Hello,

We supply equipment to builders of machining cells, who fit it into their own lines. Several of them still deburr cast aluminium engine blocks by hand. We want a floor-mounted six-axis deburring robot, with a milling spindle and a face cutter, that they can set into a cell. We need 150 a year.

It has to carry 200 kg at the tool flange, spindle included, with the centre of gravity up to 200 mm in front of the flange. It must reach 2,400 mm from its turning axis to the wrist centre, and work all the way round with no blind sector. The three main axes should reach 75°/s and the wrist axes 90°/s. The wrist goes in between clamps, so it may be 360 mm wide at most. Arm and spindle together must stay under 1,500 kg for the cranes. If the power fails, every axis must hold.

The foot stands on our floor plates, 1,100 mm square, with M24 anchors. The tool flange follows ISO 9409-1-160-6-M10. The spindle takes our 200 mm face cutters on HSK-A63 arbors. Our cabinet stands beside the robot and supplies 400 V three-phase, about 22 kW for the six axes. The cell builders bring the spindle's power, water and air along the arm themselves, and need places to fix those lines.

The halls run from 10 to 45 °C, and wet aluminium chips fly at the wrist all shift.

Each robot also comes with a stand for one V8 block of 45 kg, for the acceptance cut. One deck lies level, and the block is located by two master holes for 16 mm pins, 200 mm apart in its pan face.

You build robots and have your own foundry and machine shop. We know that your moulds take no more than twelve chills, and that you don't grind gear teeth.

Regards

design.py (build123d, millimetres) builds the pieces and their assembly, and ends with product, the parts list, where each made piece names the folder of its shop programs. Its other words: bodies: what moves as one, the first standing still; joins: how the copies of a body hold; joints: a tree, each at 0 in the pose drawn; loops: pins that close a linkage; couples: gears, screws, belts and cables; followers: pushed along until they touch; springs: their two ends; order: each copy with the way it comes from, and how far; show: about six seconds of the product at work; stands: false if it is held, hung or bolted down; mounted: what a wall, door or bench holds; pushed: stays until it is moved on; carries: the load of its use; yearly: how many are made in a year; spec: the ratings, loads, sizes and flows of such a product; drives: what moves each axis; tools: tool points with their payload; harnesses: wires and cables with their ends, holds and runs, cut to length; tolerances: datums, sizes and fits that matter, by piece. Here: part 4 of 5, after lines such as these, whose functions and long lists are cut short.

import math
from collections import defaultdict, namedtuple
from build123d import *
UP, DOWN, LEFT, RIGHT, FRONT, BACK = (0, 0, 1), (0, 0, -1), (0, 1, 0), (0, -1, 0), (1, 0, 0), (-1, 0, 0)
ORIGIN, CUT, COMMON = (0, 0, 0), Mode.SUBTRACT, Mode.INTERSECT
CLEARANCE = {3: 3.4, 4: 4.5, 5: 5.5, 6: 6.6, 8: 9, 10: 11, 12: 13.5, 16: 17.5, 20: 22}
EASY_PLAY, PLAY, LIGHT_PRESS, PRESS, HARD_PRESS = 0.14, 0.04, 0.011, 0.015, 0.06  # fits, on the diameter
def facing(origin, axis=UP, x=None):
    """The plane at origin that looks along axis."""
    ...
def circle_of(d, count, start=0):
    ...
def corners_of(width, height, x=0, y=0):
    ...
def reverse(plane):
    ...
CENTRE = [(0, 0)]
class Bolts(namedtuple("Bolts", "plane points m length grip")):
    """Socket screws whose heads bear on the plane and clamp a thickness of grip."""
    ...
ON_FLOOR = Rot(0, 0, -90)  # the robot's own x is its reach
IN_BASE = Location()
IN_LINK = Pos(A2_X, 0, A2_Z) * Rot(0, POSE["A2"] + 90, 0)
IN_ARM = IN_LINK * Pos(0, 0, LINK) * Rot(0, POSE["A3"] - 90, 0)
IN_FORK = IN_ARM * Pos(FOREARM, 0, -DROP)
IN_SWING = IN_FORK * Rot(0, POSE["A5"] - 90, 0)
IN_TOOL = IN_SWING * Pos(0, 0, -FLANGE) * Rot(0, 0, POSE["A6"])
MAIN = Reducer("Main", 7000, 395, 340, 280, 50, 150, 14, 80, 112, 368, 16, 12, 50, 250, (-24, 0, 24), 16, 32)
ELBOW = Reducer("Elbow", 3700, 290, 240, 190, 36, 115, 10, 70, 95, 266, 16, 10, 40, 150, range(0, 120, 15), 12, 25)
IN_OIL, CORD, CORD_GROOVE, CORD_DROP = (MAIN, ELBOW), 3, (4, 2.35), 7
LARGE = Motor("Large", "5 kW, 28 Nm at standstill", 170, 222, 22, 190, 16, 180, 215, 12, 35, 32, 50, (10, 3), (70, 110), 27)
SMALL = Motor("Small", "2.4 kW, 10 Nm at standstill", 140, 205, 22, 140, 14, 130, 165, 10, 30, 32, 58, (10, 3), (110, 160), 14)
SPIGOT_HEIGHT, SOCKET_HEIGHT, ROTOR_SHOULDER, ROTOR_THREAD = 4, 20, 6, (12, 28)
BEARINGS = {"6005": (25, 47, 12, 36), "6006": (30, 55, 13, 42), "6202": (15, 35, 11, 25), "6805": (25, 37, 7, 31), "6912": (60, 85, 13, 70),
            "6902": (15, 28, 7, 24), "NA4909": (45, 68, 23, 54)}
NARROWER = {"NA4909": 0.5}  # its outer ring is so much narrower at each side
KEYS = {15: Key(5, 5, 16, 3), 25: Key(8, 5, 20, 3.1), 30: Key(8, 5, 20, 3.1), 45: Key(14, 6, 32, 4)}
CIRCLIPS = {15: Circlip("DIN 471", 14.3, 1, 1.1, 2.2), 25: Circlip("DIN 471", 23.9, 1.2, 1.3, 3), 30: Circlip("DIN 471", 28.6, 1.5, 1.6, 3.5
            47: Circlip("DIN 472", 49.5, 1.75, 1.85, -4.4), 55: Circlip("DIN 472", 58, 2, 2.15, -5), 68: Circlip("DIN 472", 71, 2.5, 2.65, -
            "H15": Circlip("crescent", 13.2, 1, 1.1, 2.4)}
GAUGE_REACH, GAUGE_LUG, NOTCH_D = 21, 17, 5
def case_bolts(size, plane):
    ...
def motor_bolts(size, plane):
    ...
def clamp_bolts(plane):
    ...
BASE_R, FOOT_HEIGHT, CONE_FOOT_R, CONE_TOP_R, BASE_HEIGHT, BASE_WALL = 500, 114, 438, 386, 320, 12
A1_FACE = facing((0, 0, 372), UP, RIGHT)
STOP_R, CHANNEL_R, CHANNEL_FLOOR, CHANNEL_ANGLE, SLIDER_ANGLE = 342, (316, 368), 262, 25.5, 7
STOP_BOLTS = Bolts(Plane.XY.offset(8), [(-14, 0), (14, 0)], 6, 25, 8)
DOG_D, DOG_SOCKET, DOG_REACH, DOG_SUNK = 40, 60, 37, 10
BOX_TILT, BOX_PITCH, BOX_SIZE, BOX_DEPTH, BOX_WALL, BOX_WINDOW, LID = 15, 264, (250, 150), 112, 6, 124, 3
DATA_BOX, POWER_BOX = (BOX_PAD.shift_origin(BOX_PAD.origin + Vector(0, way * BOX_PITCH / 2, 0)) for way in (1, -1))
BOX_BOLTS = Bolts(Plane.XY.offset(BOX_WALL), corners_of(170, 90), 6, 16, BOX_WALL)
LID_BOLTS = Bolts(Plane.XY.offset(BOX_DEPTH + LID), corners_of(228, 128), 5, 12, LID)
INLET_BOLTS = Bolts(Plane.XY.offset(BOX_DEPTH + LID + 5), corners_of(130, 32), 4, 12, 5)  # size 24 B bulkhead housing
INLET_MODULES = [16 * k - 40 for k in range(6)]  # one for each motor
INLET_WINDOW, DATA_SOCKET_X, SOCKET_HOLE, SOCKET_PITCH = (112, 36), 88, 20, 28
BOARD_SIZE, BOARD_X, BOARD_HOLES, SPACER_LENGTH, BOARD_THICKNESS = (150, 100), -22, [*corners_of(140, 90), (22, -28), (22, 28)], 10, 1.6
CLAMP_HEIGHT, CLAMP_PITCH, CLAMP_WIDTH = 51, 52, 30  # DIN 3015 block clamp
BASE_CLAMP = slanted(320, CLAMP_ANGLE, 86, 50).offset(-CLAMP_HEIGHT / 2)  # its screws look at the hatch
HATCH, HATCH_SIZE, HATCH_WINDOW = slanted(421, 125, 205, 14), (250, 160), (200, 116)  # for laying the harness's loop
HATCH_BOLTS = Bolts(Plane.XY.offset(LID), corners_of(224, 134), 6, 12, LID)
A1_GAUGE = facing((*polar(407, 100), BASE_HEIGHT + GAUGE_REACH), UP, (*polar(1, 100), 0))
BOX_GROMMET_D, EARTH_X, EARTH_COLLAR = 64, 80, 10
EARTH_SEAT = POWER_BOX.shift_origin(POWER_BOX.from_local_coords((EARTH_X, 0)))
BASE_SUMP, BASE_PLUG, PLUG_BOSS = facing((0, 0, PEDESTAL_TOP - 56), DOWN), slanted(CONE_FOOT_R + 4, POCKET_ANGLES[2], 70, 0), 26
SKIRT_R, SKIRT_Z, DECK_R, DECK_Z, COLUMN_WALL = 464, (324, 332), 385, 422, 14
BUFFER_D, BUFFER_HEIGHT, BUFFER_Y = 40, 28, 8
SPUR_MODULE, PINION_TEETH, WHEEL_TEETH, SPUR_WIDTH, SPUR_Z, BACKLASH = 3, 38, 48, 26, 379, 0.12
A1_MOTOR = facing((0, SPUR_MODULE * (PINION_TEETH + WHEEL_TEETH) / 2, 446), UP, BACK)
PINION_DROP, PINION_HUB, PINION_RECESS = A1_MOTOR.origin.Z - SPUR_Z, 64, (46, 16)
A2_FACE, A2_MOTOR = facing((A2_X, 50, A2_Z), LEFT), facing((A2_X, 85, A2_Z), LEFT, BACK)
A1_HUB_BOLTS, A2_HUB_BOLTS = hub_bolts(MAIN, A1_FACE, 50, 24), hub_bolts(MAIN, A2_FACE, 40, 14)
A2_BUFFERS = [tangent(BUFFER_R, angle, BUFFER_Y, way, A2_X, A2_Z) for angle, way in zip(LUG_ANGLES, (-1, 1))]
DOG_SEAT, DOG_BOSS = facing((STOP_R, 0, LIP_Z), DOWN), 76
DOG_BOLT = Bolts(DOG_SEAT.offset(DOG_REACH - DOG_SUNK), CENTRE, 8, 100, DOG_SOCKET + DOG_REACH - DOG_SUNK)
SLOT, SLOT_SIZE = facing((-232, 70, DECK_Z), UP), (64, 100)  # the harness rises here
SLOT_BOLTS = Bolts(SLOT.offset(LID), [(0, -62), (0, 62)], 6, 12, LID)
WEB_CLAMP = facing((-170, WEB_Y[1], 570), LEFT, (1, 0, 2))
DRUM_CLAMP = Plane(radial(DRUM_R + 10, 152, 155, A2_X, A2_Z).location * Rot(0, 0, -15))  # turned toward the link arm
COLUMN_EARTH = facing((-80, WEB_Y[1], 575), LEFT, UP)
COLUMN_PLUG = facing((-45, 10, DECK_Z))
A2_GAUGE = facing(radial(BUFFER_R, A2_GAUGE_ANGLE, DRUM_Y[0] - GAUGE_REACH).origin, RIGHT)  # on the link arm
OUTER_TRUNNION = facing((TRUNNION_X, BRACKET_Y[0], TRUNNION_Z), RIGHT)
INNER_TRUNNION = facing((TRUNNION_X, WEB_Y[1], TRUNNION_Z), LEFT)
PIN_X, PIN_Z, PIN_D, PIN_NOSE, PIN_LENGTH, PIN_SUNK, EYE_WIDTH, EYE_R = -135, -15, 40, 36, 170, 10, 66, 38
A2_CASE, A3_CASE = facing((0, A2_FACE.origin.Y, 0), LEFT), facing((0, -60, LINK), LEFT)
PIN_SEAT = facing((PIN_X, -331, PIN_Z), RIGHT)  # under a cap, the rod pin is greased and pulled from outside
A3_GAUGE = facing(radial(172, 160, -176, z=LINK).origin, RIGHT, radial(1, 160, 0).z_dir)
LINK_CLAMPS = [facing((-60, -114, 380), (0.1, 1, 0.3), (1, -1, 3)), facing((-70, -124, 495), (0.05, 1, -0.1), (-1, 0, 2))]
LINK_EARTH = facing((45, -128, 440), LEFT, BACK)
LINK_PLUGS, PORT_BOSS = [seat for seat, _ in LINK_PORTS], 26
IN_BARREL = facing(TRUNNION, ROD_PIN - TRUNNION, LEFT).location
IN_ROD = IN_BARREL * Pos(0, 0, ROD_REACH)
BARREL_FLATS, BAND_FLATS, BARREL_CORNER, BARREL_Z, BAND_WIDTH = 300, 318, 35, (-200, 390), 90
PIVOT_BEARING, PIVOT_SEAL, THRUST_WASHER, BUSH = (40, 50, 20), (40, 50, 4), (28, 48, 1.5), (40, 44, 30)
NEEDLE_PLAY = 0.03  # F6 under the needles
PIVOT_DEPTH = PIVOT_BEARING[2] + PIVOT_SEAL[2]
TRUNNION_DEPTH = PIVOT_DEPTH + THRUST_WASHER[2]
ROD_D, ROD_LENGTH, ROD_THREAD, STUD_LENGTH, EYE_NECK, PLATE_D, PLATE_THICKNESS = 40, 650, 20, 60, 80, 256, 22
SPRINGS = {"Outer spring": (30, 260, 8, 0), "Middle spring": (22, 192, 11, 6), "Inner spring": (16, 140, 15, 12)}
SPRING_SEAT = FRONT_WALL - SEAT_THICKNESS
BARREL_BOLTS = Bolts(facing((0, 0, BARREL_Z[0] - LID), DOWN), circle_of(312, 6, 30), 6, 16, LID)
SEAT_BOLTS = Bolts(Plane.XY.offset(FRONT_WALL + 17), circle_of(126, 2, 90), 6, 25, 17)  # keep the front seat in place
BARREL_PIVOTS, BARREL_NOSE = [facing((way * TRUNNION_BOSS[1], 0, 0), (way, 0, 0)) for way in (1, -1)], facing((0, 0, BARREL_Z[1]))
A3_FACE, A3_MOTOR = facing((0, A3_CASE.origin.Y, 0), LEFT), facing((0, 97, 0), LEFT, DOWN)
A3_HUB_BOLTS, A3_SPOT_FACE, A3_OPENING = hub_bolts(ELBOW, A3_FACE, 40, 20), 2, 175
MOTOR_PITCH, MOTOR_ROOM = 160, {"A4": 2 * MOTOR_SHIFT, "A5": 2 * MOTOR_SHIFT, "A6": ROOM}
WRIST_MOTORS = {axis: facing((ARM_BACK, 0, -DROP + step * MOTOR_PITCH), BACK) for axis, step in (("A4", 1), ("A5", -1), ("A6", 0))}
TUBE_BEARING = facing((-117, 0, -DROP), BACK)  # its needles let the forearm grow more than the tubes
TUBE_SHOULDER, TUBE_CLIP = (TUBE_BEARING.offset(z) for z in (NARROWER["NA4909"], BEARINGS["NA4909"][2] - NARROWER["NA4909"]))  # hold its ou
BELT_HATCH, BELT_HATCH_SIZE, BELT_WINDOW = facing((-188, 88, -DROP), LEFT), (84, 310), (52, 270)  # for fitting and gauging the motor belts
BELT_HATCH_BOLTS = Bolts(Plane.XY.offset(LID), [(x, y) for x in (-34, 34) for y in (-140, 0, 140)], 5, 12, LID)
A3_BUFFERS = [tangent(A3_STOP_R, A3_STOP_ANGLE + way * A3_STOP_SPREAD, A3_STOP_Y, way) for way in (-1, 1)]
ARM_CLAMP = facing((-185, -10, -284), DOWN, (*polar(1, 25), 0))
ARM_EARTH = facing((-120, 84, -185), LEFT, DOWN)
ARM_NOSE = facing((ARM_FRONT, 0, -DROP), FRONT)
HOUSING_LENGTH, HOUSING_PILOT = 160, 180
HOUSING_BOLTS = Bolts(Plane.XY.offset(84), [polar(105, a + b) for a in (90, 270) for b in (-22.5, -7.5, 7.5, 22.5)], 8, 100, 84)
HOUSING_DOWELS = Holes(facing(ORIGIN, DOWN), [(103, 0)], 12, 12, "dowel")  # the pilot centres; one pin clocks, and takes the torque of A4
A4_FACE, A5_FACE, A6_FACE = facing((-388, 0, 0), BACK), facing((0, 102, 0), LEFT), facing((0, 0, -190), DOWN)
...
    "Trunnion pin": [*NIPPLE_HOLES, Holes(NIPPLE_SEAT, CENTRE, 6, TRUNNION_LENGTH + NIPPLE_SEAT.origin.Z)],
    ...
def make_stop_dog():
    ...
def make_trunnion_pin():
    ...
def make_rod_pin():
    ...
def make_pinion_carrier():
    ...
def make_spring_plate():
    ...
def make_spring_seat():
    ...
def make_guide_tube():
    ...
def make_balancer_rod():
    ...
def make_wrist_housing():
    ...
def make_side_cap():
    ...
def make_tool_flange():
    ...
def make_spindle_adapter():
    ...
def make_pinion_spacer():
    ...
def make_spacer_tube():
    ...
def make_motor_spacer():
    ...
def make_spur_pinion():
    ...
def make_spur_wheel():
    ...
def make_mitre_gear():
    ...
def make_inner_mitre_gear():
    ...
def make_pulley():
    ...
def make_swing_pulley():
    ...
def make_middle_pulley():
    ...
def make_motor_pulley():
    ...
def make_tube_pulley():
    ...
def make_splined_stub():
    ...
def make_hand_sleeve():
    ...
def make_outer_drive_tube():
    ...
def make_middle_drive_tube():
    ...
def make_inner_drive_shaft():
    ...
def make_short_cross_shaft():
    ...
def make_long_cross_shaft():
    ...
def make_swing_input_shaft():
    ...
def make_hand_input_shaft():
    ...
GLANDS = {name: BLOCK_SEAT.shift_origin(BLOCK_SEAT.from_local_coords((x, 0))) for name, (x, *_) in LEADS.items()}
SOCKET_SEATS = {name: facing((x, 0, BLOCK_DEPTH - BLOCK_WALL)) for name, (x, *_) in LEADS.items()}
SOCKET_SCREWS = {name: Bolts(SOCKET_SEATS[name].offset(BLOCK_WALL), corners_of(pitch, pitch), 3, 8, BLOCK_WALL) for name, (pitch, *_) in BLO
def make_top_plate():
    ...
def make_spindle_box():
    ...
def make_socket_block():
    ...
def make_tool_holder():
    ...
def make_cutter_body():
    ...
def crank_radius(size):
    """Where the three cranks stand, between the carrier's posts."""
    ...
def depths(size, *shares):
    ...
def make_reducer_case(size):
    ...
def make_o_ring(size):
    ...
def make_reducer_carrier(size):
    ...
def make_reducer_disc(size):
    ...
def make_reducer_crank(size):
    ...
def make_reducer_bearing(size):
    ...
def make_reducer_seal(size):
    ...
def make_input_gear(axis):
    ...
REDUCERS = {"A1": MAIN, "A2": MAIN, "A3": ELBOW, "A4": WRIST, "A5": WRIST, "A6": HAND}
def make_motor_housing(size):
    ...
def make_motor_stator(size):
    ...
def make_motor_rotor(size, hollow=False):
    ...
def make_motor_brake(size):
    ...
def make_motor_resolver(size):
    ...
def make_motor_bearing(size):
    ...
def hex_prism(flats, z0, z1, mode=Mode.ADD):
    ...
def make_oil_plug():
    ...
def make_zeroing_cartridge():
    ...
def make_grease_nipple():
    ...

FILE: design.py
def make_board_spacer():
    with BuildPart() as spacer:
        hex_prism(5.5, 0, SPACER_LENGTH)
        discs(3, 0, SPACER_LENGTH, mode=CUT)
    return spacer.part


def make_earth_stud():
    with BuildPart() as stud:
        discs(6, -10, EARTH_COLLAR + 10)
        hex_prism(11, 0, EARTH_COLLAR)
    return stud.part


def make_nut(m, flats, height):
    with BuildPart() as nut:
        hex_prism(flats, 0, height)
        discs(m, 0, height, mode=CUT)
    return nut.part


def make_pin(d, length):
    return turned(chamfered(band(0, d / 2, 0, length)))


def make_stud():
    return turned(chamfered(band(0, ROD_THREAD / 2, -STUD_LENGTH, 0)))


def make_buffer(d, height, m, stud):
    return turned([(0, -stud), (m / 2, -stud), (m / 2, 0), (d / 2, 0), (d / 2, height, 1), (0, height)])


def make_hole_cap(d):
    r = d / 2
    return turned([(r - 2, -9), (r + 0.05, -9), (r + 0.05, 0), (r + 1, 0), (r + 1, 0.6), (0, 0.6), (0, -1), (r - 2, -1)])


def make_bearing_ring(name, outer):
    (bore, d, width, middle), inset = BEARINGS[name], NARROWER.get(name, 0)
    return turned(band(middle / 2 + 0.05, d / 2, inset, width - inset) if outer else band(bore / 2, middle / 2, 0, width))


def make_ring(bore, d, width):
    return turned(band(bore / 2, d / 2, 0, width))


def make_running_ring(bore, d, width, play):
    """A needle bearing or a bush, as one ring."""
    return turned(chamfered(band((bore + play) / 2, d / 2, 0, width), 0.3))


def make_shaft_seal(bore, d, width):
    """The lip looks down, toward the oil."""
    lip, r, wall = bore / 2, d / 2, width / 4
    return turned([(lip, wall), (lip + 0.8, wall), (lip + 1.3, width - wall), (r - wall, width - wall), (r - wall, 0), (r, 0), (r, width),
                   (lip + 0.5, width), (lip, 2 * wall)])


def make_circlip(clip, gap=30):
    with BuildPart() as ring:
        turn(band(*sorted((clip.groove / 2, clip.groove / 2 + clip.rim)), 0, clip.thickness), start=180 + gap / 2, arc=360 - gap)
    return ring.part


def make_key(size):
    with BuildPart() as key:
        with BuildSketch():
            SlotOverall(size.length, size.width)
        extrude(amount=size.height)
    return key.part


def make_belt(*wheels):
    """The belt's back, lying anticlockwise round wheels (x, y, teeth)."""
    centres, radii = [Vector(x, y) for x, y, _ in wheels], [pulley_radius(teeth) for *_, teeth in wheels]
    strands = [centres[k] - centres[k - 1] for k in range(len(wheels))]
    normals = [math.degrees(math.atan2(s.Y, s.X) - math.acos((radii[k - 1] - radii[k]) / s.length)) for k, s in enumerate(strands)]
    with BuildPart() as belt:
        for back, mode in ((BELT_BACK, Mode.ADD), (0, CUT)):
            with BuildSketch():
                with BuildLine():
                    arcs = [CenterArc(centre, r + back, on, (off - on) % 360) for centre, r, on, off in zip(centres, radii, normals, normals[1:] + normals[:1])]
                    for k, arc in enumerate(arcs):
                        Line(arcs[k - 1] @ 1, arc @ 0)
                make_face()
            extrude(amount=BELT_WIDTH, dir=UP, mode=mode)
    return belt.part


def make_motor_belt(far_teeth):
    return make_belt((0, 0, PULLEY_TEETH), (MOTOR_PITCH, 0, far_teeth))


def make_side_belt(axis):
    return make_belt((CROSS_X[axis], 0, PULLEY_TEETH), (0, 0, PULLEY_TEETH), (CROSS_X[axis] / 2, ROLLER_LIFT[axis], PULLEY_TEETH))


def make_roller_hub():
    top, bolts = PULLEY_LENGTH + 1, ROLLER_BOLTS["A6"]._replace(plane=Plane.XY.offset(ROLLER_GRIP))
    with BuildPart() as hub:
        discs(16, 0, 1)
        discs(ROLLER_HUB, 1, top, points=[(ROLLER_THROW, 0)])
        discs(ROLLER_HUB + 8, 5, top - 4, points=[(ROLLER_THROW, 0)])  # its ball bearings
        machine(bolts.sunk(top - bolts.grip), bolts.clear())
    return hub.part


def make_roller_ring():
    r, bore, (low, high) = pulley_radius(PULLEY_TEETH), (ROLLER_HUB + PLAY) / 2, PULLEY_TRACK
    return turned([(bore, 1), (r + 2.5, 1), (r + 2.5, low), (r, low), (r, high), (r + 2.5, high), (r + 2.5, high + 1), (bore, high + 1),
                   (bore, high - 2.95), (bore + 4, high - 2.95), (bore + 4, 4.95), (bore, 4.95)])


def make_roller_post():
    return turned(band(4.2, 8, -ROLLER_POST, 0))


TRUNK_D, BRANCH_D = 37, 27  # the harness below and above the shoulder


def make_cable_clamp(bore):
    with BuildPart() as clamp:
        prism(rounded(CLAMP_WIDTH, 70, 4), 0, CLAMP_HEIGHT)
        discs(bore, -CLAMP_WIDTH, CLAMP_WIDTH, facing((0, 0, CLAMP_HEIGHT / 2), FRONT), mode=CUT)
        machine(clamp_bolts(Plane.XY).clear())
    return clamp.part


def make_grommet(d, wall):
    bore, neck = d / 2 - 4, d / 2
    return turned([(bore, -4), (neck + 4, -4), (neck + 4, 0), (neck, 0), (neck, wall), (neck + 4, wall), (neck + 4, wall + 4), (bore, wall + 4)])


def make_power_inlet():
    with BuildPart() as inlet:
        prism(rounded(140, 44, 4), 0, INLET_BOLTS.grip)
        prism(rounded(120, 43, 5), 0, 29)
        prism(rounded(INLET_WINDOW[0] - 2, INLET_WINDOW[1] - 2, 3), -12, 0)
        prism(rounded(108, 33, 3), 14, 29, mode=CUT)
        discs(4, 14, 26, points=[(x - 3, y) for x in INLET_MODULES for y in (-12, -4, 4, 12)])  # U, V, W and earth
        discs(1.6, 14, 24, points=[(x + 4, y) for x in INLET_MODULES for y in (-8, 8)])  # brake
        discs(CLEARANCE[INLET_BOLTS.m], 0, INLET_BOLTS.grip, points=INLET_BOLTS.points, mode=CUT)
    return inlet.part


def make_round_socket(size, pins):
    r = size / 2
    with BuildPart() as socket:
        prism(rounded(35, 35, 3), 0, 3)
        turn([(0, -10), (r - 1.6, -10), (r - 1.6, 0), (r, 0), (r, r + 6.5), (r - 2, r + 6.5), (r - 2, 6), (0, 6)])
        discs(size / 12, 6, r + 4, points=circle_of(r - 1, pins))
        machine(socket_bolts(Plane.XY).clear())
    return socket.part


def make_panel_socket(pitch, barrel, height, pins):
    r, top, flange = barrel / 2, BLOCK_WALL + height, pitch + 6
    with BuildPart() as socket:
        prism(rounded(flange, flange, 3), -SOCKET_FLANGE, 0)
        turn(chamfered([(0, -SOCKET_FLANGE - 2), (r, -SOCKET_FLANGE - 2), (r, top), (0.72 * r, top), (0.72 * r, 1), (0, 1)]))
        discs(barrel / 14, 1, top - 2, points=circle_of(0.8 * r, pins))
        discs(3, -SOCKET_FLANGE, 0, points=corners_of(pitch, pitch), mode=CUT)
    return socket.part


def make_hose_union():
    (inner, outer), r = BULKHEAD_ENDS, BULKHEAD_THREAD[0] / 2
    with BuildPart() as union:
        turn([(HOSE_BORE / 2, inner), (r - 1.5, inner), (r - 1.5, inner + 3), (r, inner + 3), (r, 0), (r - 1.5, 0), (r - 1.5, outer), (HOSE_BORE / 2, outer)])
        hex_prism(19, 0, 5)
        discs(HOSE_D, inner, inner + BULKHEAD_SOCKET, mode=CUT)
        discs(HOSE_D, outer - BULKHEAD_SOCKET, outer, mode=CUT)
    return union.part


def make_drain_union(m):
    r = m / 2
    with BuildPart() as fitting:
        turn([(0, -UNION_REACH), (r, -UNION_REACH), (r, 0), (r + 2, 0), (r + 2, NIPPLE_HEIGHT), (0, NIPPLE_HEIGHT)])
        hex_prism(m + 5, 0, 6)
        discs(m - 2, 6, NIPPLE_HEIGHT, mode=CUT)
        discs(m - 5, -UNION_REACH, 6, mode=CUT)
    return fitting.part


# ---------------------------------------------------------------- Where each copy goes, in the order of assembly

PLACES, BODIES, JOINS, CLAMPS, NAMED = defaultdict(list), defaultdict(list, base=[]), [], [], {}


def spot(frame, *point):
    return [round(v, 3) for v in (ON_FLOOR * frame * Pos(*point)).position]


def heading(frame, way=UP, length=1):
    return [round(v * length, 6) for v in (ON_FLOOR * frame * Pos(*way)).position - (ON_FLOOR * frame).position]


def seat_in(frame, plane):
    return frame * plane.location


def place(piece, body, where):
    PLACES[piece].append(where)
    BODIES[body].append(f"{piece}-{len(PLACES[piece])}")
    return BODIES[body][-1]


def last(piece):
    return f"{piece}-{len(PLACES[piece])}"


def step(names, frame, *moves):
    """A step of the order; the moves, in the frame, lead from the place outward."""
    if len(moves) == 1:
        length = Vector(moves[0]).length
        return {"put": names, "from": heading(frame, moves[0], 1 / length), "travel": length}
    return {"put": names, "path": [heading(frame, move) for move in moves]} if moves else {"put": names}


def fit(piece, body, where, *moves, press=None):
    name = place(piece, body, where)
    if press:
        JOINS.append([name, press, "press"])
    return step([name], where, *[move if isinstance(move, tuple) else (0, 0, move) for move in moves])


def group(name, steps, frame, *moves):
    return [{"group": name, "steps": steps}, step(["@" + name], frame, *moves)]


def screws(bolts, body, frame, sunk=2, *aside):
    head = seat_in(frame, bolts.plane)
    names = [place(f"Screw M{bolts.m}x{bolts.length}", body, head * Pos(x, y)) for x, y in bolts.points]
    return step(names, head, (0, 0, bolts.length + sunk), *aside)


def fittings(piece, body, frame, seats):
    return [fit(piece, body, seat_in(frame, seat), 16) for seat in seats]


def bearing(size, where, travel, inner, outer):
    """inner, outer: the body of that ring, and the copy that it is pressed on or into, or None if it slides there."""
    names = [place(f"Bearing {size} {ring}", body, where) for ring, (body, _) in (("inner", inner), ("outer", outer))]
    JOINS.extend([name, seat, "press"] for name, (_, seat) in zip(names, (inner, outer)) if seat)
    return step(names, where, (0, 0, travel))


def sized(kind, sizes):
    return f"{kind} " + "x".join(f"{size:g}" for size in sizes)


def seal(size, where, travel, housing):
    return fit(sized("Seal", size), housing[0], where, travel, press=housing[1])


def key(shaft_name, body, where, index, *moves):
    d, middle = SHAFTS[shaft_name].keys[index]
    name = place(sized("Key", KEYS[d][:3]), body, seat_in(where, facing((d / 2 - KEYS[d].sunk, 0, middle), FRONT, UP)))
    JOINS.append([name, last(shaft_name), "press"])
    return step([name], where, (6, 0, 0), *moves)


def circlip(size, body, where, *moves):
    return fit(f"Circlip {size}", body, where, *moves)


def shaft_clip(shaft_name, body, where, index, *moves):
    d, face, way = SHAFTS[shaft_name].clips[index]
    return circlip(d, body, where * Pos(0, 0, min(face, face + way * CIRCLIPS[d].thickness)), *moves)


def ringed_screws(ring, bolts, body, frame, travel):
    return [fit(ring, body, seat_in(frame, bolts.plane.offset(-LID)), travel), screws(bolts, body, frame)]


def gauges(body, frame, *seats):
    return [fit("Zeroing cartridge", body, seat_in(frame, seat), GAUGE_REACH + 14) for seat in seats]


def reducer(axis, case_body, case, carrier_body, carrier, gear_body, gear):
    size = REDUCERS[axis]
    part = f"{size.name} reducer "
    names = [place(part + "case", case_body, case), place(part + "carrier", carrier_body, carrier), place(f"{axis} input gear", gear_body, gear),
             place(part + "seal", case_body, case * Pos(0, 0, -size.nose)),
             *(place(part + "bearing", case_body, case * Pos(0, 0, z)) for z in depths(size, 0.38, 0.84)),
             *(place(part + "disc", carrier_body, carrier * Pos(0, 0, z) * Rot(0, 0, a)) for z, a in zip(depths(size, 0.525, 0.675), (0, 120))),
             *(place(part + "crank", carrier_body, carrier * Pos(x, y)) for x, y in circle_of(2 * crank_radius(size), 3, 60))]
    NAMED[axis, "gearing"] = {case_body: [names[2], names[0]], carrier_body: [names[2], names[-1]]}
    if size in IN_OIL:
        names.append(place(part + "O-ring", case_body, case * Pos(0, 0, -size.flange_seat - CORD_DROP)))
    return [step(names, case, (0, 0, 120)), screws(case_bolts(size, Plane.XY), case_body, case)]


def motor(axis, size, body, where, rotor_body, turned_by=0, rotor="rotor"):
    part = f"{size.name} motor "
    names = [place(part + "stator", body, where), place(part + rotor, rotor_body, where * Rot(0, 0, turned_by)),
             *(place(part + kind, body, where) for kind in ("housing", "brake", "resolver")),
             *(place(part + "bearing", body, where * Pos(0, 0, z)) for z in (4, size.length - 46))]
    NAMED[axis, "motor"], NAMED[axis, "sockets"] = names[:2], (names[2], size, where)
    return names


def mount_motor(axis, size, body, where, names, *on_shaft):
    arrive = (0, 0, size.reach + 30)
    steps = group(f"{axis} motor", [step(names, where), *on_shaft], where, arrive) if on_shaft else [step(names, where, arrive)]
    return [*steps, screws(motor_bolts(size, Plane.XY), body, where)]


def end_screw(body, face):
    """The washer on a hub's face, and the screw in the motor shaft's end."""
    return [fit("End washer", body, face, 20), screws(Bolts(Plane.XY.offset(END_WASHER[2]), CENTRE, ROTOR_THREAD[0], 25, END_WASHER[2]), body, face)]


def keyed_pulley(piece, body, shaft_name, where, seat, *moves, by_hand=False):
    """The shaft's last key, its pulley and the circlip behind that. One with an F7 bore is pushed on by hand."""
    join = {} if by_hand else {"press": last(shaft_name)}
    steps = [key(shaft_name, body, where, -1, *moves), fit(piece, body, where * seat, 70, **join), shaft_clip(shaft_name, body, where, -1, 30)]
    NAMED[body] = last(piece)
    return steps


def belt(piece, body, where, *moves):
    return fit(piece, body, where * Pos(0, 0, sum(PULLEY_TRACK) / 2 - BELT_WIDTH / 2), *moves)


def side_belt(axis, piece, where):
    """The belt slides onto both pulleys together with its roller, whose flanges guide it."""
    seat = seat_in(IN_FORK, ROLLERS[axis])
    roller = [place("Roller hub", "fork", seat), place("Roller ring", f"{axis} roller", seat * Pos(ROLLER_THROW, 0))]
    looped = [step(roller, seat), {**belt(piece, "fork", where), "in_place": "wound"}]
    return [*group(f"{axis} belt", looped, seat, (0, 0, 60)), screws(ROLLER_BOLTS[axis], "fork", IN_FORK)]


OVER = Rot(180, 0, 0)
POWER_LID, DATA_LID = (box.offset(BOX_DEPTH).location for box in (POWER_BOX, DATA_BOX))
BOARD_PLACE = DATA_LID * Pos(BOARD_X, 0, -SPACER_LENGTH) * OVER

DRAIN_UNIONS = [BASE_SUMP, reverse(BASE_PLUG.offset(-PLUG_BOSS))]


def base_steps():
    block = Pos(0, 0, CHANNEL_FLOOR) * Rot(0, 0, 90)
    slider = [fit("Sliding stop", "slider", block)]
    for face in SLIDER_ENDS:
        slider += [fit("Stop plate", "slider", seat_in(block, face), 20), screws(STOP_BOLTS, "slider", seat_in(block, face))]
    steps = [fit("Base", "base", IN_BASE), *fittings("Oil plug", "base", IN_BASE, [BASE_PLUG]),
             fit("Drain union", "base", DRAIN_UNIONS[0].location, 200),
             step([place("Drain union", "base", DRAIN_UNIONS[1].location)], IN_BASE, tuple(DRAIN_UNIONS[1].z_dir * 100), (0, 0, BASE_HEIGHT)),
             *group("sliding stop", slider, IN_BASE, (0, 0, 70))]
    for box in (POWER_BOX, DATA_BOX):
        steps += [fit("Connector box", "base", box.location, 130), screws(BOX_BOLTS, "base", box.location), fit("Box grommet", "base", box.location, 20)]
    steps += earth_stud("base", EARTH_SEAT.location * Rot(0, 0, 90))
    face, wheel = A1_FACE.location, facing((0, 0, SPUR_Z), UP, LEFT).location
    # The wheel is pressed on at the bench, where an anvil reaches the input gear through the case's end cover.
    unit, case_screws = reducer("A1", "base", face, "column", face, "A1 input", face * Rot(0, 0, 180))
    geared = [step(unit["put"], face), fit("Spur wheel", "A1 input", wheel, 40, press="A1 input gear-1")]
    return [*steps, *group("A1 reducer", geared, face, (0, 0, 120)), case_screws]


def cable_clamp(body, frame, seat):
    piece, where = "Trunk clamp" if seat in (BASE_CLAMP, WEB_CLAMP) else "Branch clamp", seat_in(frame, seat)
    steps = [fit(piece, body, where, 30), screws(clamp_bolts(seat), body, frame)]
    CLAMPS.append({"by": last(piece), "after": last(piece), "at": spot(where, 0, 0, CLAMP_HEIGHT / 2), "along": heading(where, FRONT)})
    return steps


def earth_stud(body, where):
    """The nut clamps a ring terminal, whose wire leaves along x."""
    steps = [fit("Earth stud", body, where, 20), fit("Earth nut", body, where * Pos(0, 0, EARTH_COLLAR + 1), 20)]
    NAMED[body, "earth"] = last("Earth stud"), where
    return steps


def lid_steps():
    socket = DATA_LID * Pos(DATA_SOCKET_X, 0, LID)
    power = [fit("Power lid", "base", POWER_LID), fit("Power inlet", "base", POWER_LID * Pos(0, 0, LID), 30), screws(INLET_BOLTS, "base", POWER_BOX.location),
             step([place("Nut M4", "base", POWER_LID * Pos(x, y) * OVER) for x, y in INLET_BOLTS.points], POWER_LID, (0, 0, -10))]
    data = [fit("Data lid", "base", DATA_LID), fit("Round socket", "base", socket, 30), screws(socket_bolts(Plane.XY), "base", socket),
            step([place("Board spacer", "base", DATA_LID * Pos(BOARD_X + x, y, -SPACER_LENGTH)) for x, y in BOARD_HOLES], DATA_LID, (0, 0, -20)),
            screws(Bolts(facing((BOARD_X, 0, LID)), BOARD_HOLES, 3, 6, LID), "base", DATA_LID), fit("Resolver board", "base", BOARD_PLACE, 30),
            screws(Bolts(Plane.XY.offset(BOARD_THICKNESS), BOARD_HOLES, 3, 6, BOARD_THICKNESS), "base", BOARD_PLACE)]
    return [*group("power lid", power, POWER_LID, (0, 0, 60)), screws(LID_BOLTS, "base", POWER_BOX.location),
            *group("data lid", data, DATA_LID, (0, 0, 60)), screws(LID_BOLTS, "base", DATA_BOX.location)]


def column_steps():
    casting = [fit("Column", "column", IN_BASE), fit("Stop dog", "column", DOG_SEAT.location, DOG_SOCKET + 10), screws(DOG_BOLT, "column", IN_BASE)]
    steps = [*group("column", casting, IN_BASE, (0, 0, 150)), screws(A1_HUB_BOLTS, "column", IN_BASE, 700)]
    deck = A1_FACE.offset(DECK_Z - A1_FACE.origin.Z).location
    steps += [fit("Hole cap", "column", deck * Pos(x, y), 20, press="Column-1") for x, y in A1_HUB_BOLTS.points if x > -20]
    steps += fittings("Oil plug", "column", IN_BASE, [COLUMN_PLUG])
    names = motor("A1", LARGE, "column", A1_MOTOR.location, "A1 rotor", -90)
    hub = facing((0, A1_MOTOR.origin.Y, SPUR_Z), UP, LEFT).location
    pinion = [fit("Spur pinion", "A1 rotor", hub, -70), *end_screw("A1 rotor", hub * Pos(0, 0, PINION_RECESS[1]) * OVER)]
    return [*steps, *mount_motor("A1", LARGE, "column", A1_MOTOR.location, names, *pinion), *fittings("Buffer", "column", IN_BASE, A2_BUFFERS),
            *gauges("column", IN_BASE, A1_GAUGE), *earth_stud("column", COLUMN_EARTH.location)]


def harness_steps():
    """What closes round the laid harness. Its lower ends go through the slot cover on the bench; its loop is laid and clamped through the hatch."""
    cover = [fit("Slot cover", "column", SLOT.location), fit("Grommet", "column", SLOT.location, 20)]
    clamps = [("base", IN_BASE, BASE_CLAMP), *(("column", IN_BASE, seat) for seat in (WEB_CLAMP, DRUM_CLAMP)),
              *(("link", IN_LINK, seat) for seat in LINK_CLAMPS), ("arm", IN_ARM, ARM_CLAMP)]
    return [*group("slot cover", cover, IN_BASE, (30, 0, 30), (0, 0, 600)), screws(SLOT_BOLTS, "column", IN_BASE),
            *(s for clamp in clamps for s in cable_clamp(*clamp)), fit("Base hatch", "base", HATCH.location, 60), screws(HATCH_BOLTS, "base", HATCH.location)]


def pivot(face, housing):
    """A needle bearing, and the seal in front of it."""
    return [fit("Pivot bearing", housing[0], face * Pos(0, 0, -PIVOT_DEPTH), 40, press=housing[1]), seal(PIVOT_SEAL, face * OVER, -20, housing)]


def greased_pin(piece, body, where, travel, housing):
    return [fit(piece, body, where, travel, press=housing), fit("Grease nipple", body, seat_in(where, NIPPLE_SEAT), 40)]


def link_steps():
    eye, pin = seat_in(IN_ROD, facing(ORIGIN, FRONT)), seat_in(IN_LINK, PIN_SEAT)
    rod_eye = [fit("Rod eye", "rod", eye), *(s for face in EYE_FACES for s in pivot(seat_in(eye, face), ("rod", "Rod eye-1"))),
               fit("Stud", "rod", IN_ROD * Pos(0, 0, STUD_LENGTH / 2 - EYE_NECK), -40)]
    shoulder, elbow = A2_FACE.location, seat_in(IN_ARM, A3_FACE)
    link = [fit("Link arm", "link", IN_LINK), *group("rod eye", rod_eye, IN_ROD, (0, 0, -150)),
            *greased_pin("Rod pin", "link", pin * Pos(0, 0, -PIN_SUNK), 200, "Link arm-1"), fit("Pin cap", "link", pin, 20, press="Link arm-1"),
            *reducer("A2", "link", seat_in(IN_LINK, A2_CASE), "column", shoulder, "A2 rotor", shoulder * Rot(0, 0, 180)),
            *reducer("A3", "link", seat_in(IN_LINK, A3_CASE), "arm", elbow, "A3 rotor", elbow * Rot(0, 0, 90)),
            *fittings("Oil plug", "link", IN_LINK, LINK_PLUGS), *gauges("link", IN_LINK, A2_GAUGE, A3_GAUGE),
            *earth_stud("link", seat_in(IN_LINK, LINK_EARTH))]
    return [*group("link arm", link, IN_BASE, (0, -110, 0), (0, 0, 500)), screws(A2_HUB_BOLTS, "column", IN_BASE),
            *mount_motor("A2", LARGE, "column", A2_MOTOR.location, motor("A2", LARGE, "column", A2_MOTOR.location, "A2 rotor"))]


SPRING_PLATE = IN_ROD * Pos(0, 0, -EYE_NECK - ROD_LENGTH)


def balancer_steps():
    housing, nose = ("barrel", "Barrel-1"), seat_in(IN_BARREL, BARREL_NOSE)
    guide = [fit("Guide tube", "barrel", nose, press="Barrel-1"),
             *(fit("Bush", "barrel", seat_in(nose, facing((0, 0, z), way)), 50, press="Guide tube-1") for z, way in zip(BUSH_FLOORS, (UP, DOWN))),
             seal(PIVOT_SEAL, nose * OVER, -20, ("barrel", "Guide tube-1"))]  # this one wipes the rod
    barrel = [fit("Barrel", "barrel", IN_BARREL), *group("rod guide", guide, IN_BARREL, (0, 0, -620)),
              fit("Spring seat", "barrel", IN_BARREL * Pos(0, 0, SPRING_SEAT) * OVER, 600), screws(SEAT_BOLTS, "barrel", IN_BARREL)]
    for face in BARREL_PIVOTS:
        barrel += [fit("Thrust washer", "barrel", seat_in(IN_BARREL, face.offset(-TRUNNION_DEPTH)), 40), *pivot(seat_in(IN_BARREL, face), housing)]
    barrel += [fit(name, "barrel", SPRING_PLATE * Pos(0, 0, size[3]), -600) for name, size in SPRINGS.items()]
    rod = [fit("Balancer rod", "rod", SPRING_PLATE), fit("Spring plate", "rod", SPRING_PLATE, -40),
           screws(Bolts(facing((0, 0, -PLATE_THICKNESS), DOWN), CENTRE, ROD_THREAD, 50, PLATE_THICKNESS), "rod", SPRING_PLATE)]
    barrel += group("rod", rod, IN_BARREL, (0, 0, -750))
    # The rod is run onto the eye's stud while the two M8 rods hold the springs, and its screw is tightened last
    return [*group("counterbalance", barrel, IN_BARREL, (0, 0, -70), (0, 400, -100)),
            *(s for seat in (OUTER_TRUNNION, INNER_TRUNNION.offset(-PIN_SUNK)) for s in greased_pin("Trunnion pin", "column", seat.location, 82, "Column-1")),
            fit("Barrel lid", "barrel", IN_BARREL * Pos(0, 0, BARREL_Z[0]) * OVER, 30), screws(BARREL_BOLTS, "barrel", IN_BARREL)]


def forearm_steps():
    where = seat_in(IN_ARM, A3_MOTOR)
    casting = [fit("Forearm", "arm", IN_ARM), *fittings("Buffer", "arm", IN_ARM, A3_BUFFERS), *earth_stud("arm", seat_in(IN_ARM, ARM_EARTH))]
    return [*group("forearm", casting, IN_BASE, (0, 250, 0)), *ringed_screws("Elbow pressure ring", A3_HUB_BOLTS, "arm", IN_ARM, 160),
            *mount_motor("A3", LARGE, "arm", where, motor("A3", LARGE, "arm", where, "A3 rotor"))]


HALF_TOOTH = Rot(0, 0, 180 / MITRE_TEETH)
# Each mitre gear's apex, with z along its shaft
CROSS = {axis: seat_in(IN_FORK, facing((x, 0, 0), RIGHT, BACK)) * HALF_TOOTH for axis, x in CROSS_X.items()}
LENGTHWISE = {axis: seat_in(IN_FORK, facing((x, 0, 0), BACK, RIGHT)) for axis, x in CROSS_X.items()}
SLEEVE, HAND_INPUT = seat_in(IN_SWING, facing(ORIGIN, RIGHT, DOWN)) * HALF_TOOTH, seat_in(IN_SWING, facing(ORIGIN, DOWN, RIGHT))
SWING_INPUT, OUTER_TUBE = seat_in(IN_FORK, facing(ORIGIN, RIGHT)), seat_in(IN_FORK, A4_FACE)
INNER_BEARING, OUTER_BEARING = Pos(0, 0, -PLATE_BOSS_Y), Pos(0, 0, -PLATE_Y - 12)
INNER_PULLEY, OUTER_PULLEY = Pos(0, 0, -PLATE_Y), Pos(0, 0, SPACER_TUBE - PLATE_Y)


def gear_stack(gear, shaft_name, body, apex, *aside):
    """Shim, key, mitre gear, shim and circlip; each leaves over the shaft's end, and then aside."""
    shim, near, far = f"Shim {SHAFTS[shaft_name].keys[0][0]}", SHAFT_END - MITRE_FRONT - 1, SHAFT_END - MITRE_BACK - 1
    steps = [fit(shim, body, apex * Pos(0, 0, MITRE_BACK), far, *aside), key(shaft_name, body, apex, 0, (0, 0, far), *aside),
             fit(gear, body, apex, far, *aside, press=last(shaft_name)),
             fit(shim, body, apex * Pos(0, 0, MITRE_FRONT - SHIM), near, *aside), shaft_clip(shaft_name, body, apex, 0, near, *aside)]
    NAMED[body, "gear"] = last(gear)
    return steps


def cross_drive(piece, body, apex, housing, travel):
    """A cross shaft comes in with its gear and first bearing; seal and second bearing follow from the belt side."""
    geared = [fit(piece, body, apex)]
    inner = body, last(piece)
    if SHAFTS[piece].bore:
        geared.append(seal(INNER_SEAL, apex * Pos(0, 0, SHAFT_END), -20, inner))
    geared += [bearing("6005", apex * INNER_BEARING, -60, inner, housing), *gear_stack("Cross mitre gear", piece, body, apex)]
    return [*group(body, geared, apex, (0, 0, -travel)), seal(CROSS_SEAL, apex * OUTER_BEARING * Pos(0, 0, -9), 80, housing),
            bearing("6005", apex * OUTER_BEARING, 70, inner, housing)]


def swing_steps():
    housing, shoulder, hand = ("swing", "Swing housing-1"), seat_in(IN_SWING, A5_FACE), seat_in(IN_SWING, A6_FACE)
    inner, (upper, lower), aside = ("A6 input", "Hand input shaft-1"), (seat_in(IN_SWING, seat) for seat in HAND_BEARINGS), (-160, 0, 0)
    steps = [fit("Swing housing", "swing", IN_SWING), *cross_drive("Hand sleeve", "A6 sleeve", SLEEVE, housing, 260)]
    pinion = [fit("Hand input shaft", "A6 input", HAND_INPUT), bearing("6005", upper, 110, inner, housing),
              fit("Spacer tube", "A6 input", upper * Pos(0, 0, 12), 100), bearing("6005", lower, 80, inner, housing),
              shaft_clip("Hand input shaft", "A6 input", HAND_INPUT, 1, 60)]
    # This gear is laid into mesh from the side, and its shaft comes up through it.
    shim, parallel_key, gear, *closing = gear_stack("Mitre gear", "Hand input shaft", "A6 input", HAND_INPUT)
    return [*steps, step(gear["put"], HAND_INPUT, aside), *group("hand input", [*pinion, shim, parallel_key], HAND_INPUT, (0, 0, 170)),
            *(step(ring["put"], HAND_INPUT, (0, 0, -4), aside) for ring in closing),
            circlip(47, "swing", lower * Pos(0, 0, 12), 80), seal(HAND_SEAL, lower * Pos(0, 0, 12 + CIRCLIPS[47].slot), 80, housing),
            *reducer("A5", "swing", shoulder, "fork", seat_in(IN_FORK, A5_FACE), "A5 input", seat_in(IN_FORK, A5_FACE)),
            fit("Swing input shaft", "A5 input", SWING_INPUT, 220), screws(SWING_SHAFT_BOLT, "A5 input", IN_FORK, 14),
            *reducer("A6", "swing", hand, "tool", seat_in(IN_TOOL, A6_HUB), "A6 input", hand * Rot(0, 0, 90)),
            *fittings("Oil plug", "swing", IN_SWING, [SWING_PLUG]), *gauges("swing", IN_SWING, A6_GAUGE)]


def swing_pulley_steps():
    """The bearing is pressed into the pulley on the bench, and slides onto the sleeve's end with it."""
    parallel_key, wheel, clip = keyed_pulley("Swing pulley", "A5 input", "Swing input shaft", SWING_INPUT, OUTER_PULLEY)
    pressed = [step(wheel["put"], SLEEVE), bearing("6805", SLEEVE * Pos(0, 0, SLEEVE_BEARING), -20, ("A6 sleeve", None), ("A5 input", "Swing pulley-1"))]
    return [parallel_key, *group("swing pulley", pressed, SLEEVE, (0, 0, 70)), clip]


def side_plate_steps():
    housing = ("fork", "Side plate-1")
    plate = [fit("Side plate", "fork", IN_FORK),
             bearing("6912", seat_in(IN_FORK, SUPPORT), 30, ("swing", "Swing housing-1"), housing),
             *cross_drive("Long cross shaft", "A5 cross", CROSS["A5"], housing, 130), *cross_drive("Short cross shaft", "A6 cross", CROSS["A6"], housing, 130)]
    dowels = [fit("Dowel 12x24", "fork", seat_in(IN_FORK, PLATE_DOWELS.plane) * Pos(x, y, -PLATE_DOWELS.depth), 30, press="Fork-1") for x, y in PLATE_DOWELS.points]
    return [*dowels, *group("side plate", plate, IN_BASE, (0, -120, 0)), screws(PLATE_BOLTS, "fork", IN_FORK),
            *keyed_pulley("Pulley", "A6 cross", "Short cross shaft", CROSS["A6"], INNER_PULLEY),
            *keyed_pulley("Pulley", "A6 sleeve", "Hand sleeve", SLEEVE, INNER_PULLEY), *side_belt("A6", "Side belt 536", SWING_INPUT * INNER_PULLEY),
            *swing_pulley_steps(),
            fit("Spacer tube", "A5 cross", CROSS["A5"] * INNER_PULLEY, 60), *keyed_pulley("Pulley", "A5 cross", "Long cross shaft", CROSS["A5"], OUTER_PULLEY),
            fit("Roller post", "fork", seat_in(IN_FORK, ROLLERS["A5"]), 40), *side_belt("A5", "Side belt 680", SWING_INPUT * OUTER_PULLEY),
            fit("Belt cover", "fork", IN_FORK, (0, -70, 0)), screws(COVER_BOLTS, "fork", IN_FORK)]


def long_shaft_steps():
    """The three nested shafts. The fork's bearing locates both tubes, and the carrier's pair the inner shaft; their splines slide."""
    middle, inner, carrier, aside = LENGTHWISE["A5"], LENGTHWISE["A6"], seat_in(IN_FORK, CARRIER), (140, 0, 0)
    steady = middle * Pos(0, 0, SHAFTS["Middle drive tube"].steps[-1][1] - drill_depth(DRILLED["Middle drive tube"][-1]))
    tube = [fit("Middle drive tube", "A5 tube", middle), fit("Needle bearing", "A5 tube", steady, STEADY_DEPTH + 10, press="Middle drive tube-1"),
            seal(INNER_SEAL, middle * Pos(0, 0, SHAFT_END), -20, ("A5 tube", "Middle drive tube-1"))]
    pinned = [fit("Inner drive shaft", "A6 shaft", inner), fit("Splined stub", "A6 shaft", inner, 40, press="Inner drive shaft-1"),
              fit("Dowel 5x18", "A6 shaft", seat_in(inner, stub_pin_hole(-STUB_PIN[1]).plane), 25, press="Splined stub-1")]
    near, far = (bearing(name, seat_in(carrier, seat.plane), 30, ("A6 shaft", None), ("fork", "Pinion carrier-1")) for name, seat in CARRIER_SEATS.items())
    post = [fit("Pinion carrier", "fork", carrier), near, fit("Pinion spacer", "A6 shaft", seat_in(carrier, reverse(CARRIER_SEATS["6202"].plane)), 40), far]
    return [fit("Outer drive tube", "A4 tube", OUTER_TUBE, 180), *group("middle tube", tube, middle, (0, 0, 960)),
            *gear_stack("Mitre gear", "Middle drive tube", "A5 tube", middle, aside), *group("pinion carrier", post, carrier, (0, 0, 150)),
            screws(CARRIER_BOLTS, "fork", carrier), *group("inner shaft", pinned, inner, (0, 0, 1060)),
            shaft_clip("Inner drive shaft", "A6 shaft", inner, 1, aside), *gear_stack("Inner mitre gear", "Inner drive shaft", "A6 shaft", inner, aside)]


def wrist_steps():
    face, nose, cap = seat_in(IN_FORK, A4_FACE), seat_in(IN_ARM, ARM_NOSE), seat_in(IN_FORK, CAP_SEAT)
    housing, seat = ("fork", "Fork-1"), seat_in(IN_FORK, FORK_BEARING)
    wrist = [fit("Fork", "fork", IN_FORK), *fittings("Wrist buffer", "fork", IN_FORK, A5_BUFFERS), *fittings("Oil plug", "fork", IN_FORK, [FORK_PLUG]),
             bearing("6005", seat, 70, ("A5 tube", "Middle drive tube-1"), housing), circlip(47, "fork", seat * Pos(0, 0, 12), 60),
             seal(TUBE_SEAL, seat * Pos(0, 0, 12 + CIRCLIPS[47].slot), 60, housing),
             *reducer("A4", "fork", face, "arm", face, "A4 tube", face), fit("Wrist housing", "arm", nose, -70),
             *ringed_screws("Wrist pressure ring", A4_HUB_BOLTS, "arm", IN_FORK, 110), *long_shaft_steps(),
             *group("swing housing", swing_steps(), IN_BASE, (0, -250, 0)), *ringed_screws("Wrist pressure ring", A5_HUB_BOLTS, "fork", IN_FORK, 20),
             fit("Side cap", "fork", cap, 30), screws(CAP_BOLTS, "fork", cap), *side_plate_steps(),
             *gauges("arm", IN_FORK, A4_GAUGE), *gauges("fork", IN_FORK, A5_GAUGE)]
    rows = {way: HOUSING_BOLTS._replace(points=[(x, y) for x, y in HOUSING_BOLTS.points if way * y > 0]) for way in (1, -1)}
    dowels = [fit("Dowel 12x24", "arm", nose * Pos(x, y, -HOUSING_DOWELS.depth), 30, press="Forearm-1") for x, y in HOUSING_DOWELS.points]
    return [*dowels, *group("wrist", wrist, nose, (0, 0, 800)),
            *(screws(row, "arm", nose, HOUSING_LENGTH - row.grip + 2, (0, 60 * way, 0), (900, 0, 0)) for way, row in rows.items())]


def motor_pulley(body, where, spaced):
    """Pulley and spacer lie between the rotor's shoulder and an end screw; spaced: the spacer goes on first. Gives the steps and the pulley's place."""
    shoulder, length = where * OVER * Pos(0, 0, ROTOR_SHOULDER), MOTOR_PULLEY_HUB + PULLEY_LENGTH
    wheel, end = shoulder * Pos(0, 0, MOTOR_PULLEY_HUB + MOTOR_SPACER * spaced), shoulder * Pos(0, 0, length + MOTOR_SPACER)
    stack = [fit("Motor pulley", body, wheel, 70), fit("Motor spacer", body, shoulder * Pos(0, 0, 0 if spaced else length), 70)]
    NAMED[body] = last("Motor pulley")
    return [*stack[::-1 if spaced else 1], *end_screw(body, end)], wheel


def wrist_drive_steps():
    """All of this goes in from behind, in view, once the wrist is on. What sits tight on the tubes is warmed to 110 C, and slides on."""
    middle, tube, out = LENGTHWISE["A5"], "Middle drive tube", (0, 0, 120)
    big = OUTER_TUBE * Pos(0, 0, SHAFTS["Outer drive tube"].steps[-2][1] + BEARINGS["NA4909"][2] + BIG_PULLEY_HUB)
    steps = [bearing("NA4909", seat_in(IN_ARM, TUBE_BEARING), 130, ("A4 tube", "Outer drive tube-1"), ("arm", "Forearm-1")),
             circlip(68, "arm", seat_in(IN_ARM, TUBE_CLIP), out),
             key("Outer drive tube", "A4 tube", OUTER_TUBE, 0, out), fit("Tube pulley", "A4 tube", big, out, press="Outer drive tube-1"),
             shaft_clip(tube, "A5 tube", middle, 1, out),
             bearing("6006", big * Pos(0, 0, BIG_PULLEY_FLOOR), 90, ("A5 tube", last(tube)), ("A4 tube", "Tube pulley-1")),
             circlip(55, "A4 tube", big * Pos(0, 0, BIG_PULLEY_CLIP), out),
             *keyed_pulley("Middle pulley", "A5 tube", tube, middle, Pos(0, 0, SHAFTS[tube].clips[-1][1] - PULLEY_LENGTH), out, by_hand=True)]
    for axis, piece, toward in (("A4", "Belt 536", -90), ("A5", "Belt 496", 90)):
        where, body = seat_in(IN_ARM, WRIST_MOTORS[axis]), f"{axis} rotor"
        names = motor(axis, SMALL, "arm", where, body)
        on_shaft, wheel = motor_pulley(body, where, axis == "A4")
        # The belt is held open through the hatch, and the motor's pulley slides into it; the two pulleys' flanges lie on opposite sides.
        steps += [{**belt(piece, "arm", wheel * Rot(0, 0, toward)), "in_place": "threaded"}, *mount_motor(axis, SMALL, "arm", where, names, *on_shaft)]
    centre, hatch = seat_in(IN_ARM, WRIST_MOTORS["A6"]), seat_in(IN_ARM, BELT_HATCH)
    return [*steps, fit("Belt hatch", "arm", hatch, 30), screws(BELT_HATCH_BOLTS, "arm", hatch),
            *mount_motor("A6", SMALL, "arm", centre, motor("A6", SMALL, "arm", centre, "A6 shaft", 180, "hollow rotor"))]


BLOCK_PLACE = seat_in(IN_TOOL, BLOCK_SEAT)

def tool_steps():
    flange = [fit("Tool flange", "tool", IN_TOOL),
              fit("Dowel 10x20", "tool", IN_TOOL * Pos(*FLANGE_DOWEL[0], -FLANGE_BOLTS.grip), -30, press="Tool flange-1")]
    steps = [*group("flange", flange, IN_TOOL, (0, 0, -40)), screws(A6_HUB_BOLTS, "tool", IN_TOOL),
             fit("Spindle adapter", "tool", IN_TOOL, -30), screws(FLANGE_BOLTS, "tool", IN_TOOL), fit("Top plate", "tool", IN_TOOL, -30),
             screws(NECK_BOLTS, "tool", IN_TOOL)]
    unit = [fit("Spindle box", "tool", IN_TOOL), *fittings("Hose union", "tool", IN_TOOL, [union for union, _ in LINES.values()]),
            *(fit(f"{name} gland", "tool", seat_in(IN_TOOL, seat), 16) for name, seat in GLANDS.items())]
    spindle = [*(place(f"Spindle {part}", "tool", IN_TOOL) for part in ("body", "nose", "stator")), place("Spindle shaft", "cutter", IN_TOOL),
               *(place("Spindle bearing", "tool", IN_TOOL * Pos(0, 0, z)) for z in (NOSE_Z + 14, -330))]
    block = [fit("Socket block", "tool", BLOCK_PLACE)]
    for name, seat in SOCKET_SEATS.items():
        block += [fit(f"{name} socket", "tool", seat_in(BLOCK_PLACE, seat), -90), screws(SOCKET_SCREWS[name], "tool", BLOCK_PLACE)]
    unit += [step(spindle, IN_TOOL, (0, 0, -130)), screws(SPINDLE_BOLTS, "tool", IN_TOOL),
             *group("socket block", block, BLOCK_PLACE, (0, 0, 40)), screws(BLOCK_BOLTS, "tool", BLOCK_PLACE)]
    steps += [*group("spindle unit", unit, IN_TOOL, (0, 0, -40)), screws(CASE_BOLTS, "tool", IN_TOOL, SPIGOT_Z - CASE_BOTTOM)]
    cutter = [fit("Tool holder", "cutter", IN_TOOL), fit("Cutter body", "cutter", IN_TOOL, -40), screws(CUTTER_BOLTS, "cutter", IN_TOOL)]
    for seat in INSERT_SEATS:
        pocket = seat_in(IN_TOOL, seat)
        cutter += [step([place("Insert", "cutter", pocket)], pocket, (1, 0, 6), (25, 0, 0)),
                   fit("Insert screw", "cutter", seat_in(IN_TOOL, seat.offset(INSERT_THICKNESS)), 13)]
    JOINS.append(["Tool holder-1", "Spindle shaft-1", "clamp"])  # the spindle's own drawbar pulls on the shank's undercut
    return [*steps, *group("cutter", cutter, IN_TOOL, (0, 0, -60))]


def workpiece_steps():
    plate, clamp = seat_in(IN_ENGINE, PAN_RAIL), seat_in(IN_ENGINE, NEST_CLAMP)
    stand = [fit("Fixture foot", "base", IN_FIXTURE), fit("Fixture post", "base", IN_FIXTURE * Pos(0, 0, FIXTURE_SHEET), 30), fit("Fixture plate", "base", plate, -30)]
    JOINS.extend([f"Fixture {part}-1", "Fixture post-1", "weld"] for part in ("foot", "plate"))
    JOINS.append(["Engine block-1", "Fixture plate-1", "rests"])
    loaded = [*group("stand", stand, IN_ENGINE, (0, 0, 30)),
              *(fit("Dowel 16x32", "base", plate * Pos(x, y, FIXTURE_SHEET - NEST_PIN_LENGTH), -30, press="Fixture plate-1") for x, y in NEST_PINS.points),
              step([place("Engine block", "base", IN_ENGINE)], plate, (0, 0, -40)),
              fit("Nest clamp", "base", clamp, (0, 0, 4), (0, -110, 0)), screws(NEST_SCREW, "base", clamp)]
    return group("workpiece", loaded, IN_ENGINE, (600, 0, 0))


ORDER = [*base_steps(), *column_steps(), *link_steps(), *balancer_steps(), *forearm_steps(), *wrist_steps(), *wrist_drive_steps(),
         *harness_steps(), *lid_steps(), *tool_steps(), *workpiece_steps()]


def copies(piece, shape):
    return [ON_FLOOR * where * shape for where in PLACES[piece]]


if __name__ == "__main__":
    assembly = Compound(children=[
        *copies("Base", make_base()),  # Base
        *copies("Sliding stop", make_sliding_stop()),  # Sliding stop
        *copies("Stop plate", make_stop_plate()),  # Stop plate
        *copies("Base hatch", make_base_hatch()),  # Base hatch
        *copies("Connector box", make_connector_box()),  # Connector box
        *copies("Spur wheel", make_spur_wheel()),  # Spur wheel
        *copies("Column", make_column()),  # Column
        *copies("Stop dog", make_stop_dog()),  # Stop dog
        *copies("Spur pinion", make_spur_pinion()),  # Spur pinion
        *copies("Slot cover", make_slot_cover()),  # Slot cover
        *copies("Rod eye", make_rod_eye()),  # Rod eye
        *copies("Bush", make_running_ring(*BUSH, 0.1)),  # Bush
        *copies("Link arm", make_link_arm()),  # Link arm
        *copies("Rod pin", make_rod_pin()),  # Rod pin
        *copies("Barrel", make_barrel()),  # Barrel
        *copies("Guide tube", make_guide_tube()),  # Guide tube
        *copies("Spring seat", make_spring_seat()),  # Spring seat
        *copies("Outer spring", make_outer_spring()),  # Outer spring
        *copies("Middle spring", make_middle_spring()),  # Middle spring
        *copies("Inner spring", make_inner_spring()),  # Inner spring
        *copies("Balancer rod", make_balancer_rod()),  # Balancer rod
        *copies("Spring plate", make_spring_plate()),  # Spring plate
        *copies("Trunnion pin", make_trunnion_pin()),  # Trunnion pin
        *copies("Barrel lid", make_barrel_lid()),  # Barrel lid
        *copies("Forearm", make_forearm()),  # Forearm
        *copies("Elbow pressure ring", make_elbow_pressure_ring()),  # Elbow pressure ring
        *copies("Belt hatch", make_belt_hatch()),  # Belt hatch
        *copies("Middle drive tube", make_middle_drive_tube()),  # Middle drive tube
        *copies("Fork", make_fork()),  # Fork
        *copies("Pinion carrier", make_pinion_carrier()),  # Pinion carrier
        *copies("Wrist pressure ring", make_wrist_pressure_ring()),  # Wrist pressure ring
        *copies("Wrist housing", make_wrist_housing()),  # Wrist housing
        *copies("Outer drive tube", make_outer_drive_tube()),  # Outer drive tube
        *copies("Mitre gear", make_mitre_gear()),  # Mitre gear
        *copies("Cross mitre gear", make_mitre_gear()),  # Cross mitre gear
        *copies("Inner drive shaft", make_inner_drive_shaft()),  # Inner drive shaft
        *copies("Splined stub", make_splined_stub()),  # Splined stub
        *copies("Dowel 5x18", make_pin(*STUB_PIN)),  # Dowel 5x18
        *copies("Inner mitre gear", make_inner_mitre_gear()),  # Inner mitre gear
        *copies("Swing housing", make_swing_housing()),  # Swing housing
        *copies("Short cross shaft", make_short_cross_shaft()),  # Short cross shaft
        *copies("Hand sleeve", make_hand_sleeve()),  # Hand sleeve
        *copies("Hand input shaft", make_hand_input_shaft()),  # Hand input shaft
        *copies("Spacer tube", make_spacer_tube()),  # Spacer tube
        *copies("Pinion spacer", make_pinion_spacer()),  # Pinion spacer
        *copies("Side cap", make_side_cap()),  # Side cap
        *copies("Side plate", make_side_plate()),  # Side plate
        *copies("Long cross shaft", make_long_cross_shaft()),  # Long cross shaft
        *copies("Pulley", make_pulley()),  # Pulley
        *copies("Middle pulley", make_middle_pulley()),  # Middle pulley
        *copies("Motor pulley", make_motor_pulley()),  # Motor pulley
        *copies("Motor spacer", make_motor_spacer()),  # Motor spacer
        *copies("Swing input shaft", make_swing_input_shaft()),  # Swing input shaft
        *copies("Swing pulley", make_swing_pulley()),  # Swing pulley
        *copies("Belt cover", make_belt_cover()),  # Belt cover
        *copies("Tube pulley", make_tube_pulley()),  # Tube pulley
        *copies("Power lid", make_power_lid()),  # Power lid
        *copies("Data lid", make_data_lid()),  # Data lid
        *copies("Resolver board", make_resolver_board()),  # Resolver board
        *copies("Tool flange", make_tool_flange()),  # Tool flange
        *copies("Spindle adapter", make_spindle_adapter()),  # Spindle adapter
        *copies("Top plate", make_top_plate()),  # Top plate
        *copies("Spindle box", make_spindle_box()),  # Spindle box
        *copies("Socket block", make_socket_block()),  # Socket block
        *copies("Tool holder", make_tool_holder()),  # Tool holder
        *copies("Cutter body", make_cutter_body()),  # Cutter body
        *copies("Oil plug", make_oil_plug()),  # Oil plug
        *copies("Trunk clamp", make_cable_clamp(TRUNK_D)),  # Trunk clamp
        *copies("Box grommet", make_grommet(BOX_GROMMET_D, BOX_WALL)),  # Box grommet
        *copies("Earth stud", make_earth_stud()),  # Earth stud
        *copies("Earth nut", make_nut(6, 10, 5.2)),  # Earth nut
        *copies("Main reducer case", make_reducer_case(MAIN)),  # Main reducer case
        *copies("Main reducer carrier", make_reducer_carrier(MAIN)),  # Main reducer carrier
        *copies("A1 input gear", make_input_gear("A1")),  # A1 input gear
        *copies("Main reducer seal", make_reducer_seal(MAIN)),  # Main reducer seal
        *copies("Main reducer bearing", make_reducer_bearing(MAIN)),  # Main reducer bearing
        *copies("Main reducer disc", make_reducer_disc(MAIN)),  # Main reducer disc
        *copies("Main reducer crank", make_reducer_crank(MAIN)),  # Main reducer crank
        *copies("Main reducer O-ring", make_o_ring(MAIN)),  # Main reducer O-ring
        *copies("Hole cap", make_hole_cap(26)),  # Hole cap
        *copies("Pin cap", make_hole_cap(PIN_D)),  # Pin cap
        *copies("Grease nipple", make_grease_nipple()),  # Grease nipple
        *copies("Pivot bearing", make_running_ring(*PIVOT_BEARING, NEEDLE_PLAY)),  # Pivot bearing
        *copies("Thrust washer", make_ring(*THRUST_WASHER)),  # Thrust washer
        *copies("Large motor stator", make_motor_stator(LARGE)),  # Large motor stator
        *copies("Large motor rotor", make_motor_rotor(LARGE)),  # Large motor rotor
        *copies("Large motor housing", make_motor_housing(LARGE)),  # Large motor housing
        *copies("Large motor brake", make_motor_brake(LARGE)),  # Large motor brake
        *copies("Large motor resolver", make_motor_resolver(LARGE)),  # Large motor resolver
        *copies("Large motor bearing", make_motor_bearing(LARGE)),  # Large motor bearing
        *copies("Grommet", make_grommet(GROMMET_D, LID)),  # Grommet
        *copies("Buffer", make_buffer(BUFFER_D, BUFFER_HEIGHT, 8, 12)),  # Buffer
        *copies("Zeroing cartridge", make_zeroing_cartridge()),  # Zeroing cartridge
        *copies("Stud", make_stud()),  # Stud
        *copies("A2 input gear", make_input_gear("A2")),  # A2 input gear
        *copies("Elbow reducer case", make_reducer_case(ELBOW)),  # Elbow reducer case
        *copies("Elbow reducer carrier", make_reducer_carrier(ELBOW)),  # Elbow reducer carrier
        *copies("A3 input gear", make_input_gear("A3")),  # A3 input gear
        *copies("Elbow reducer seal", make_reducer_seal(ELBOW)),  # Elbow reducer seal
        *copies("Elbow reducer bearing", make_reducer_bearing(ELBOW)),  # Elbow reducer bearing
        *copies("Elbow reducer disc", make_reducer_disc(ELBOW)),  # Elbow reducer disc
        *copies("Elbow reducer crank", make_reducer_crank(ELBOW)),  # Elbow reducer crank
        *copies("Elbow reducer O-ring", make_o_ring(ELBOW)),  # Elbow reducer O-ring
        *copies("Branch clamp", make_cable_clamp(BRANCH_D)),  # Branch clamp
        *copies("Bearing 6006 inner", make_bearing_ring("6006", outer=False)),  # Bearing 6006 inner
        *copies("Bearing 6006 outer", make_bearing_ring("6006", outer=True)),  # Bearing 6006 outer
        *copies("Bearing NA4909 inner", make_bearing_ring("NA4909", outer=False)),  # Bearing NA4909 inner
        *copies("Bearing NA4909 outer", make_bearing_ring("NA4909", outer=True)),  # Bearing NA4909 outer
        *copies("Bearing 6805 inner", make_bearing_ring("6805", outer=False)),  # Bearing 6805 inner
        *copies("Bearing 6805 outer", make_bearing_ring("6805", outer=True)),  # Bearing 6805 outer
        *copies("Bearing 6202 inner", make_bearing_ring("6202", outer=False)),  # Bearing 6202 inner
        *copies("Bearing 6202 outer", make_bearing_ring("6202", outer=True)),  # Bearing 6202 outer
        *copies("Bearing 6902 inner", make_bearing_ring("6902", outer=False)),  # Bearing 6902 inner
        *copies("Bearing 6902 outer", make_bearing_ring("6902", outer=True)),  # Bearing 6902 outer
        *copies("Seal 40x50x4", make_shaft_seal(*PIVOT_SEAL)),  # Seal 40x50x4
        *copies("Seal 30x40x7", make_shaft_seal(*CROSS_SEAL)),  # Seal 30x40x7
        *copies("Seal 30x47x7", make_shaft_seal(*TUBE_SEAL)),  # Seal 30x47x7
        *copies("Seal 25x47x7", make_shaft_seal(*HAND_SEAL)),  # Seal 25x47x7
        *copies("Seal 15x21x3", make_shaft_seal(*INNER_SEAL)),  # Seal 15x21x3
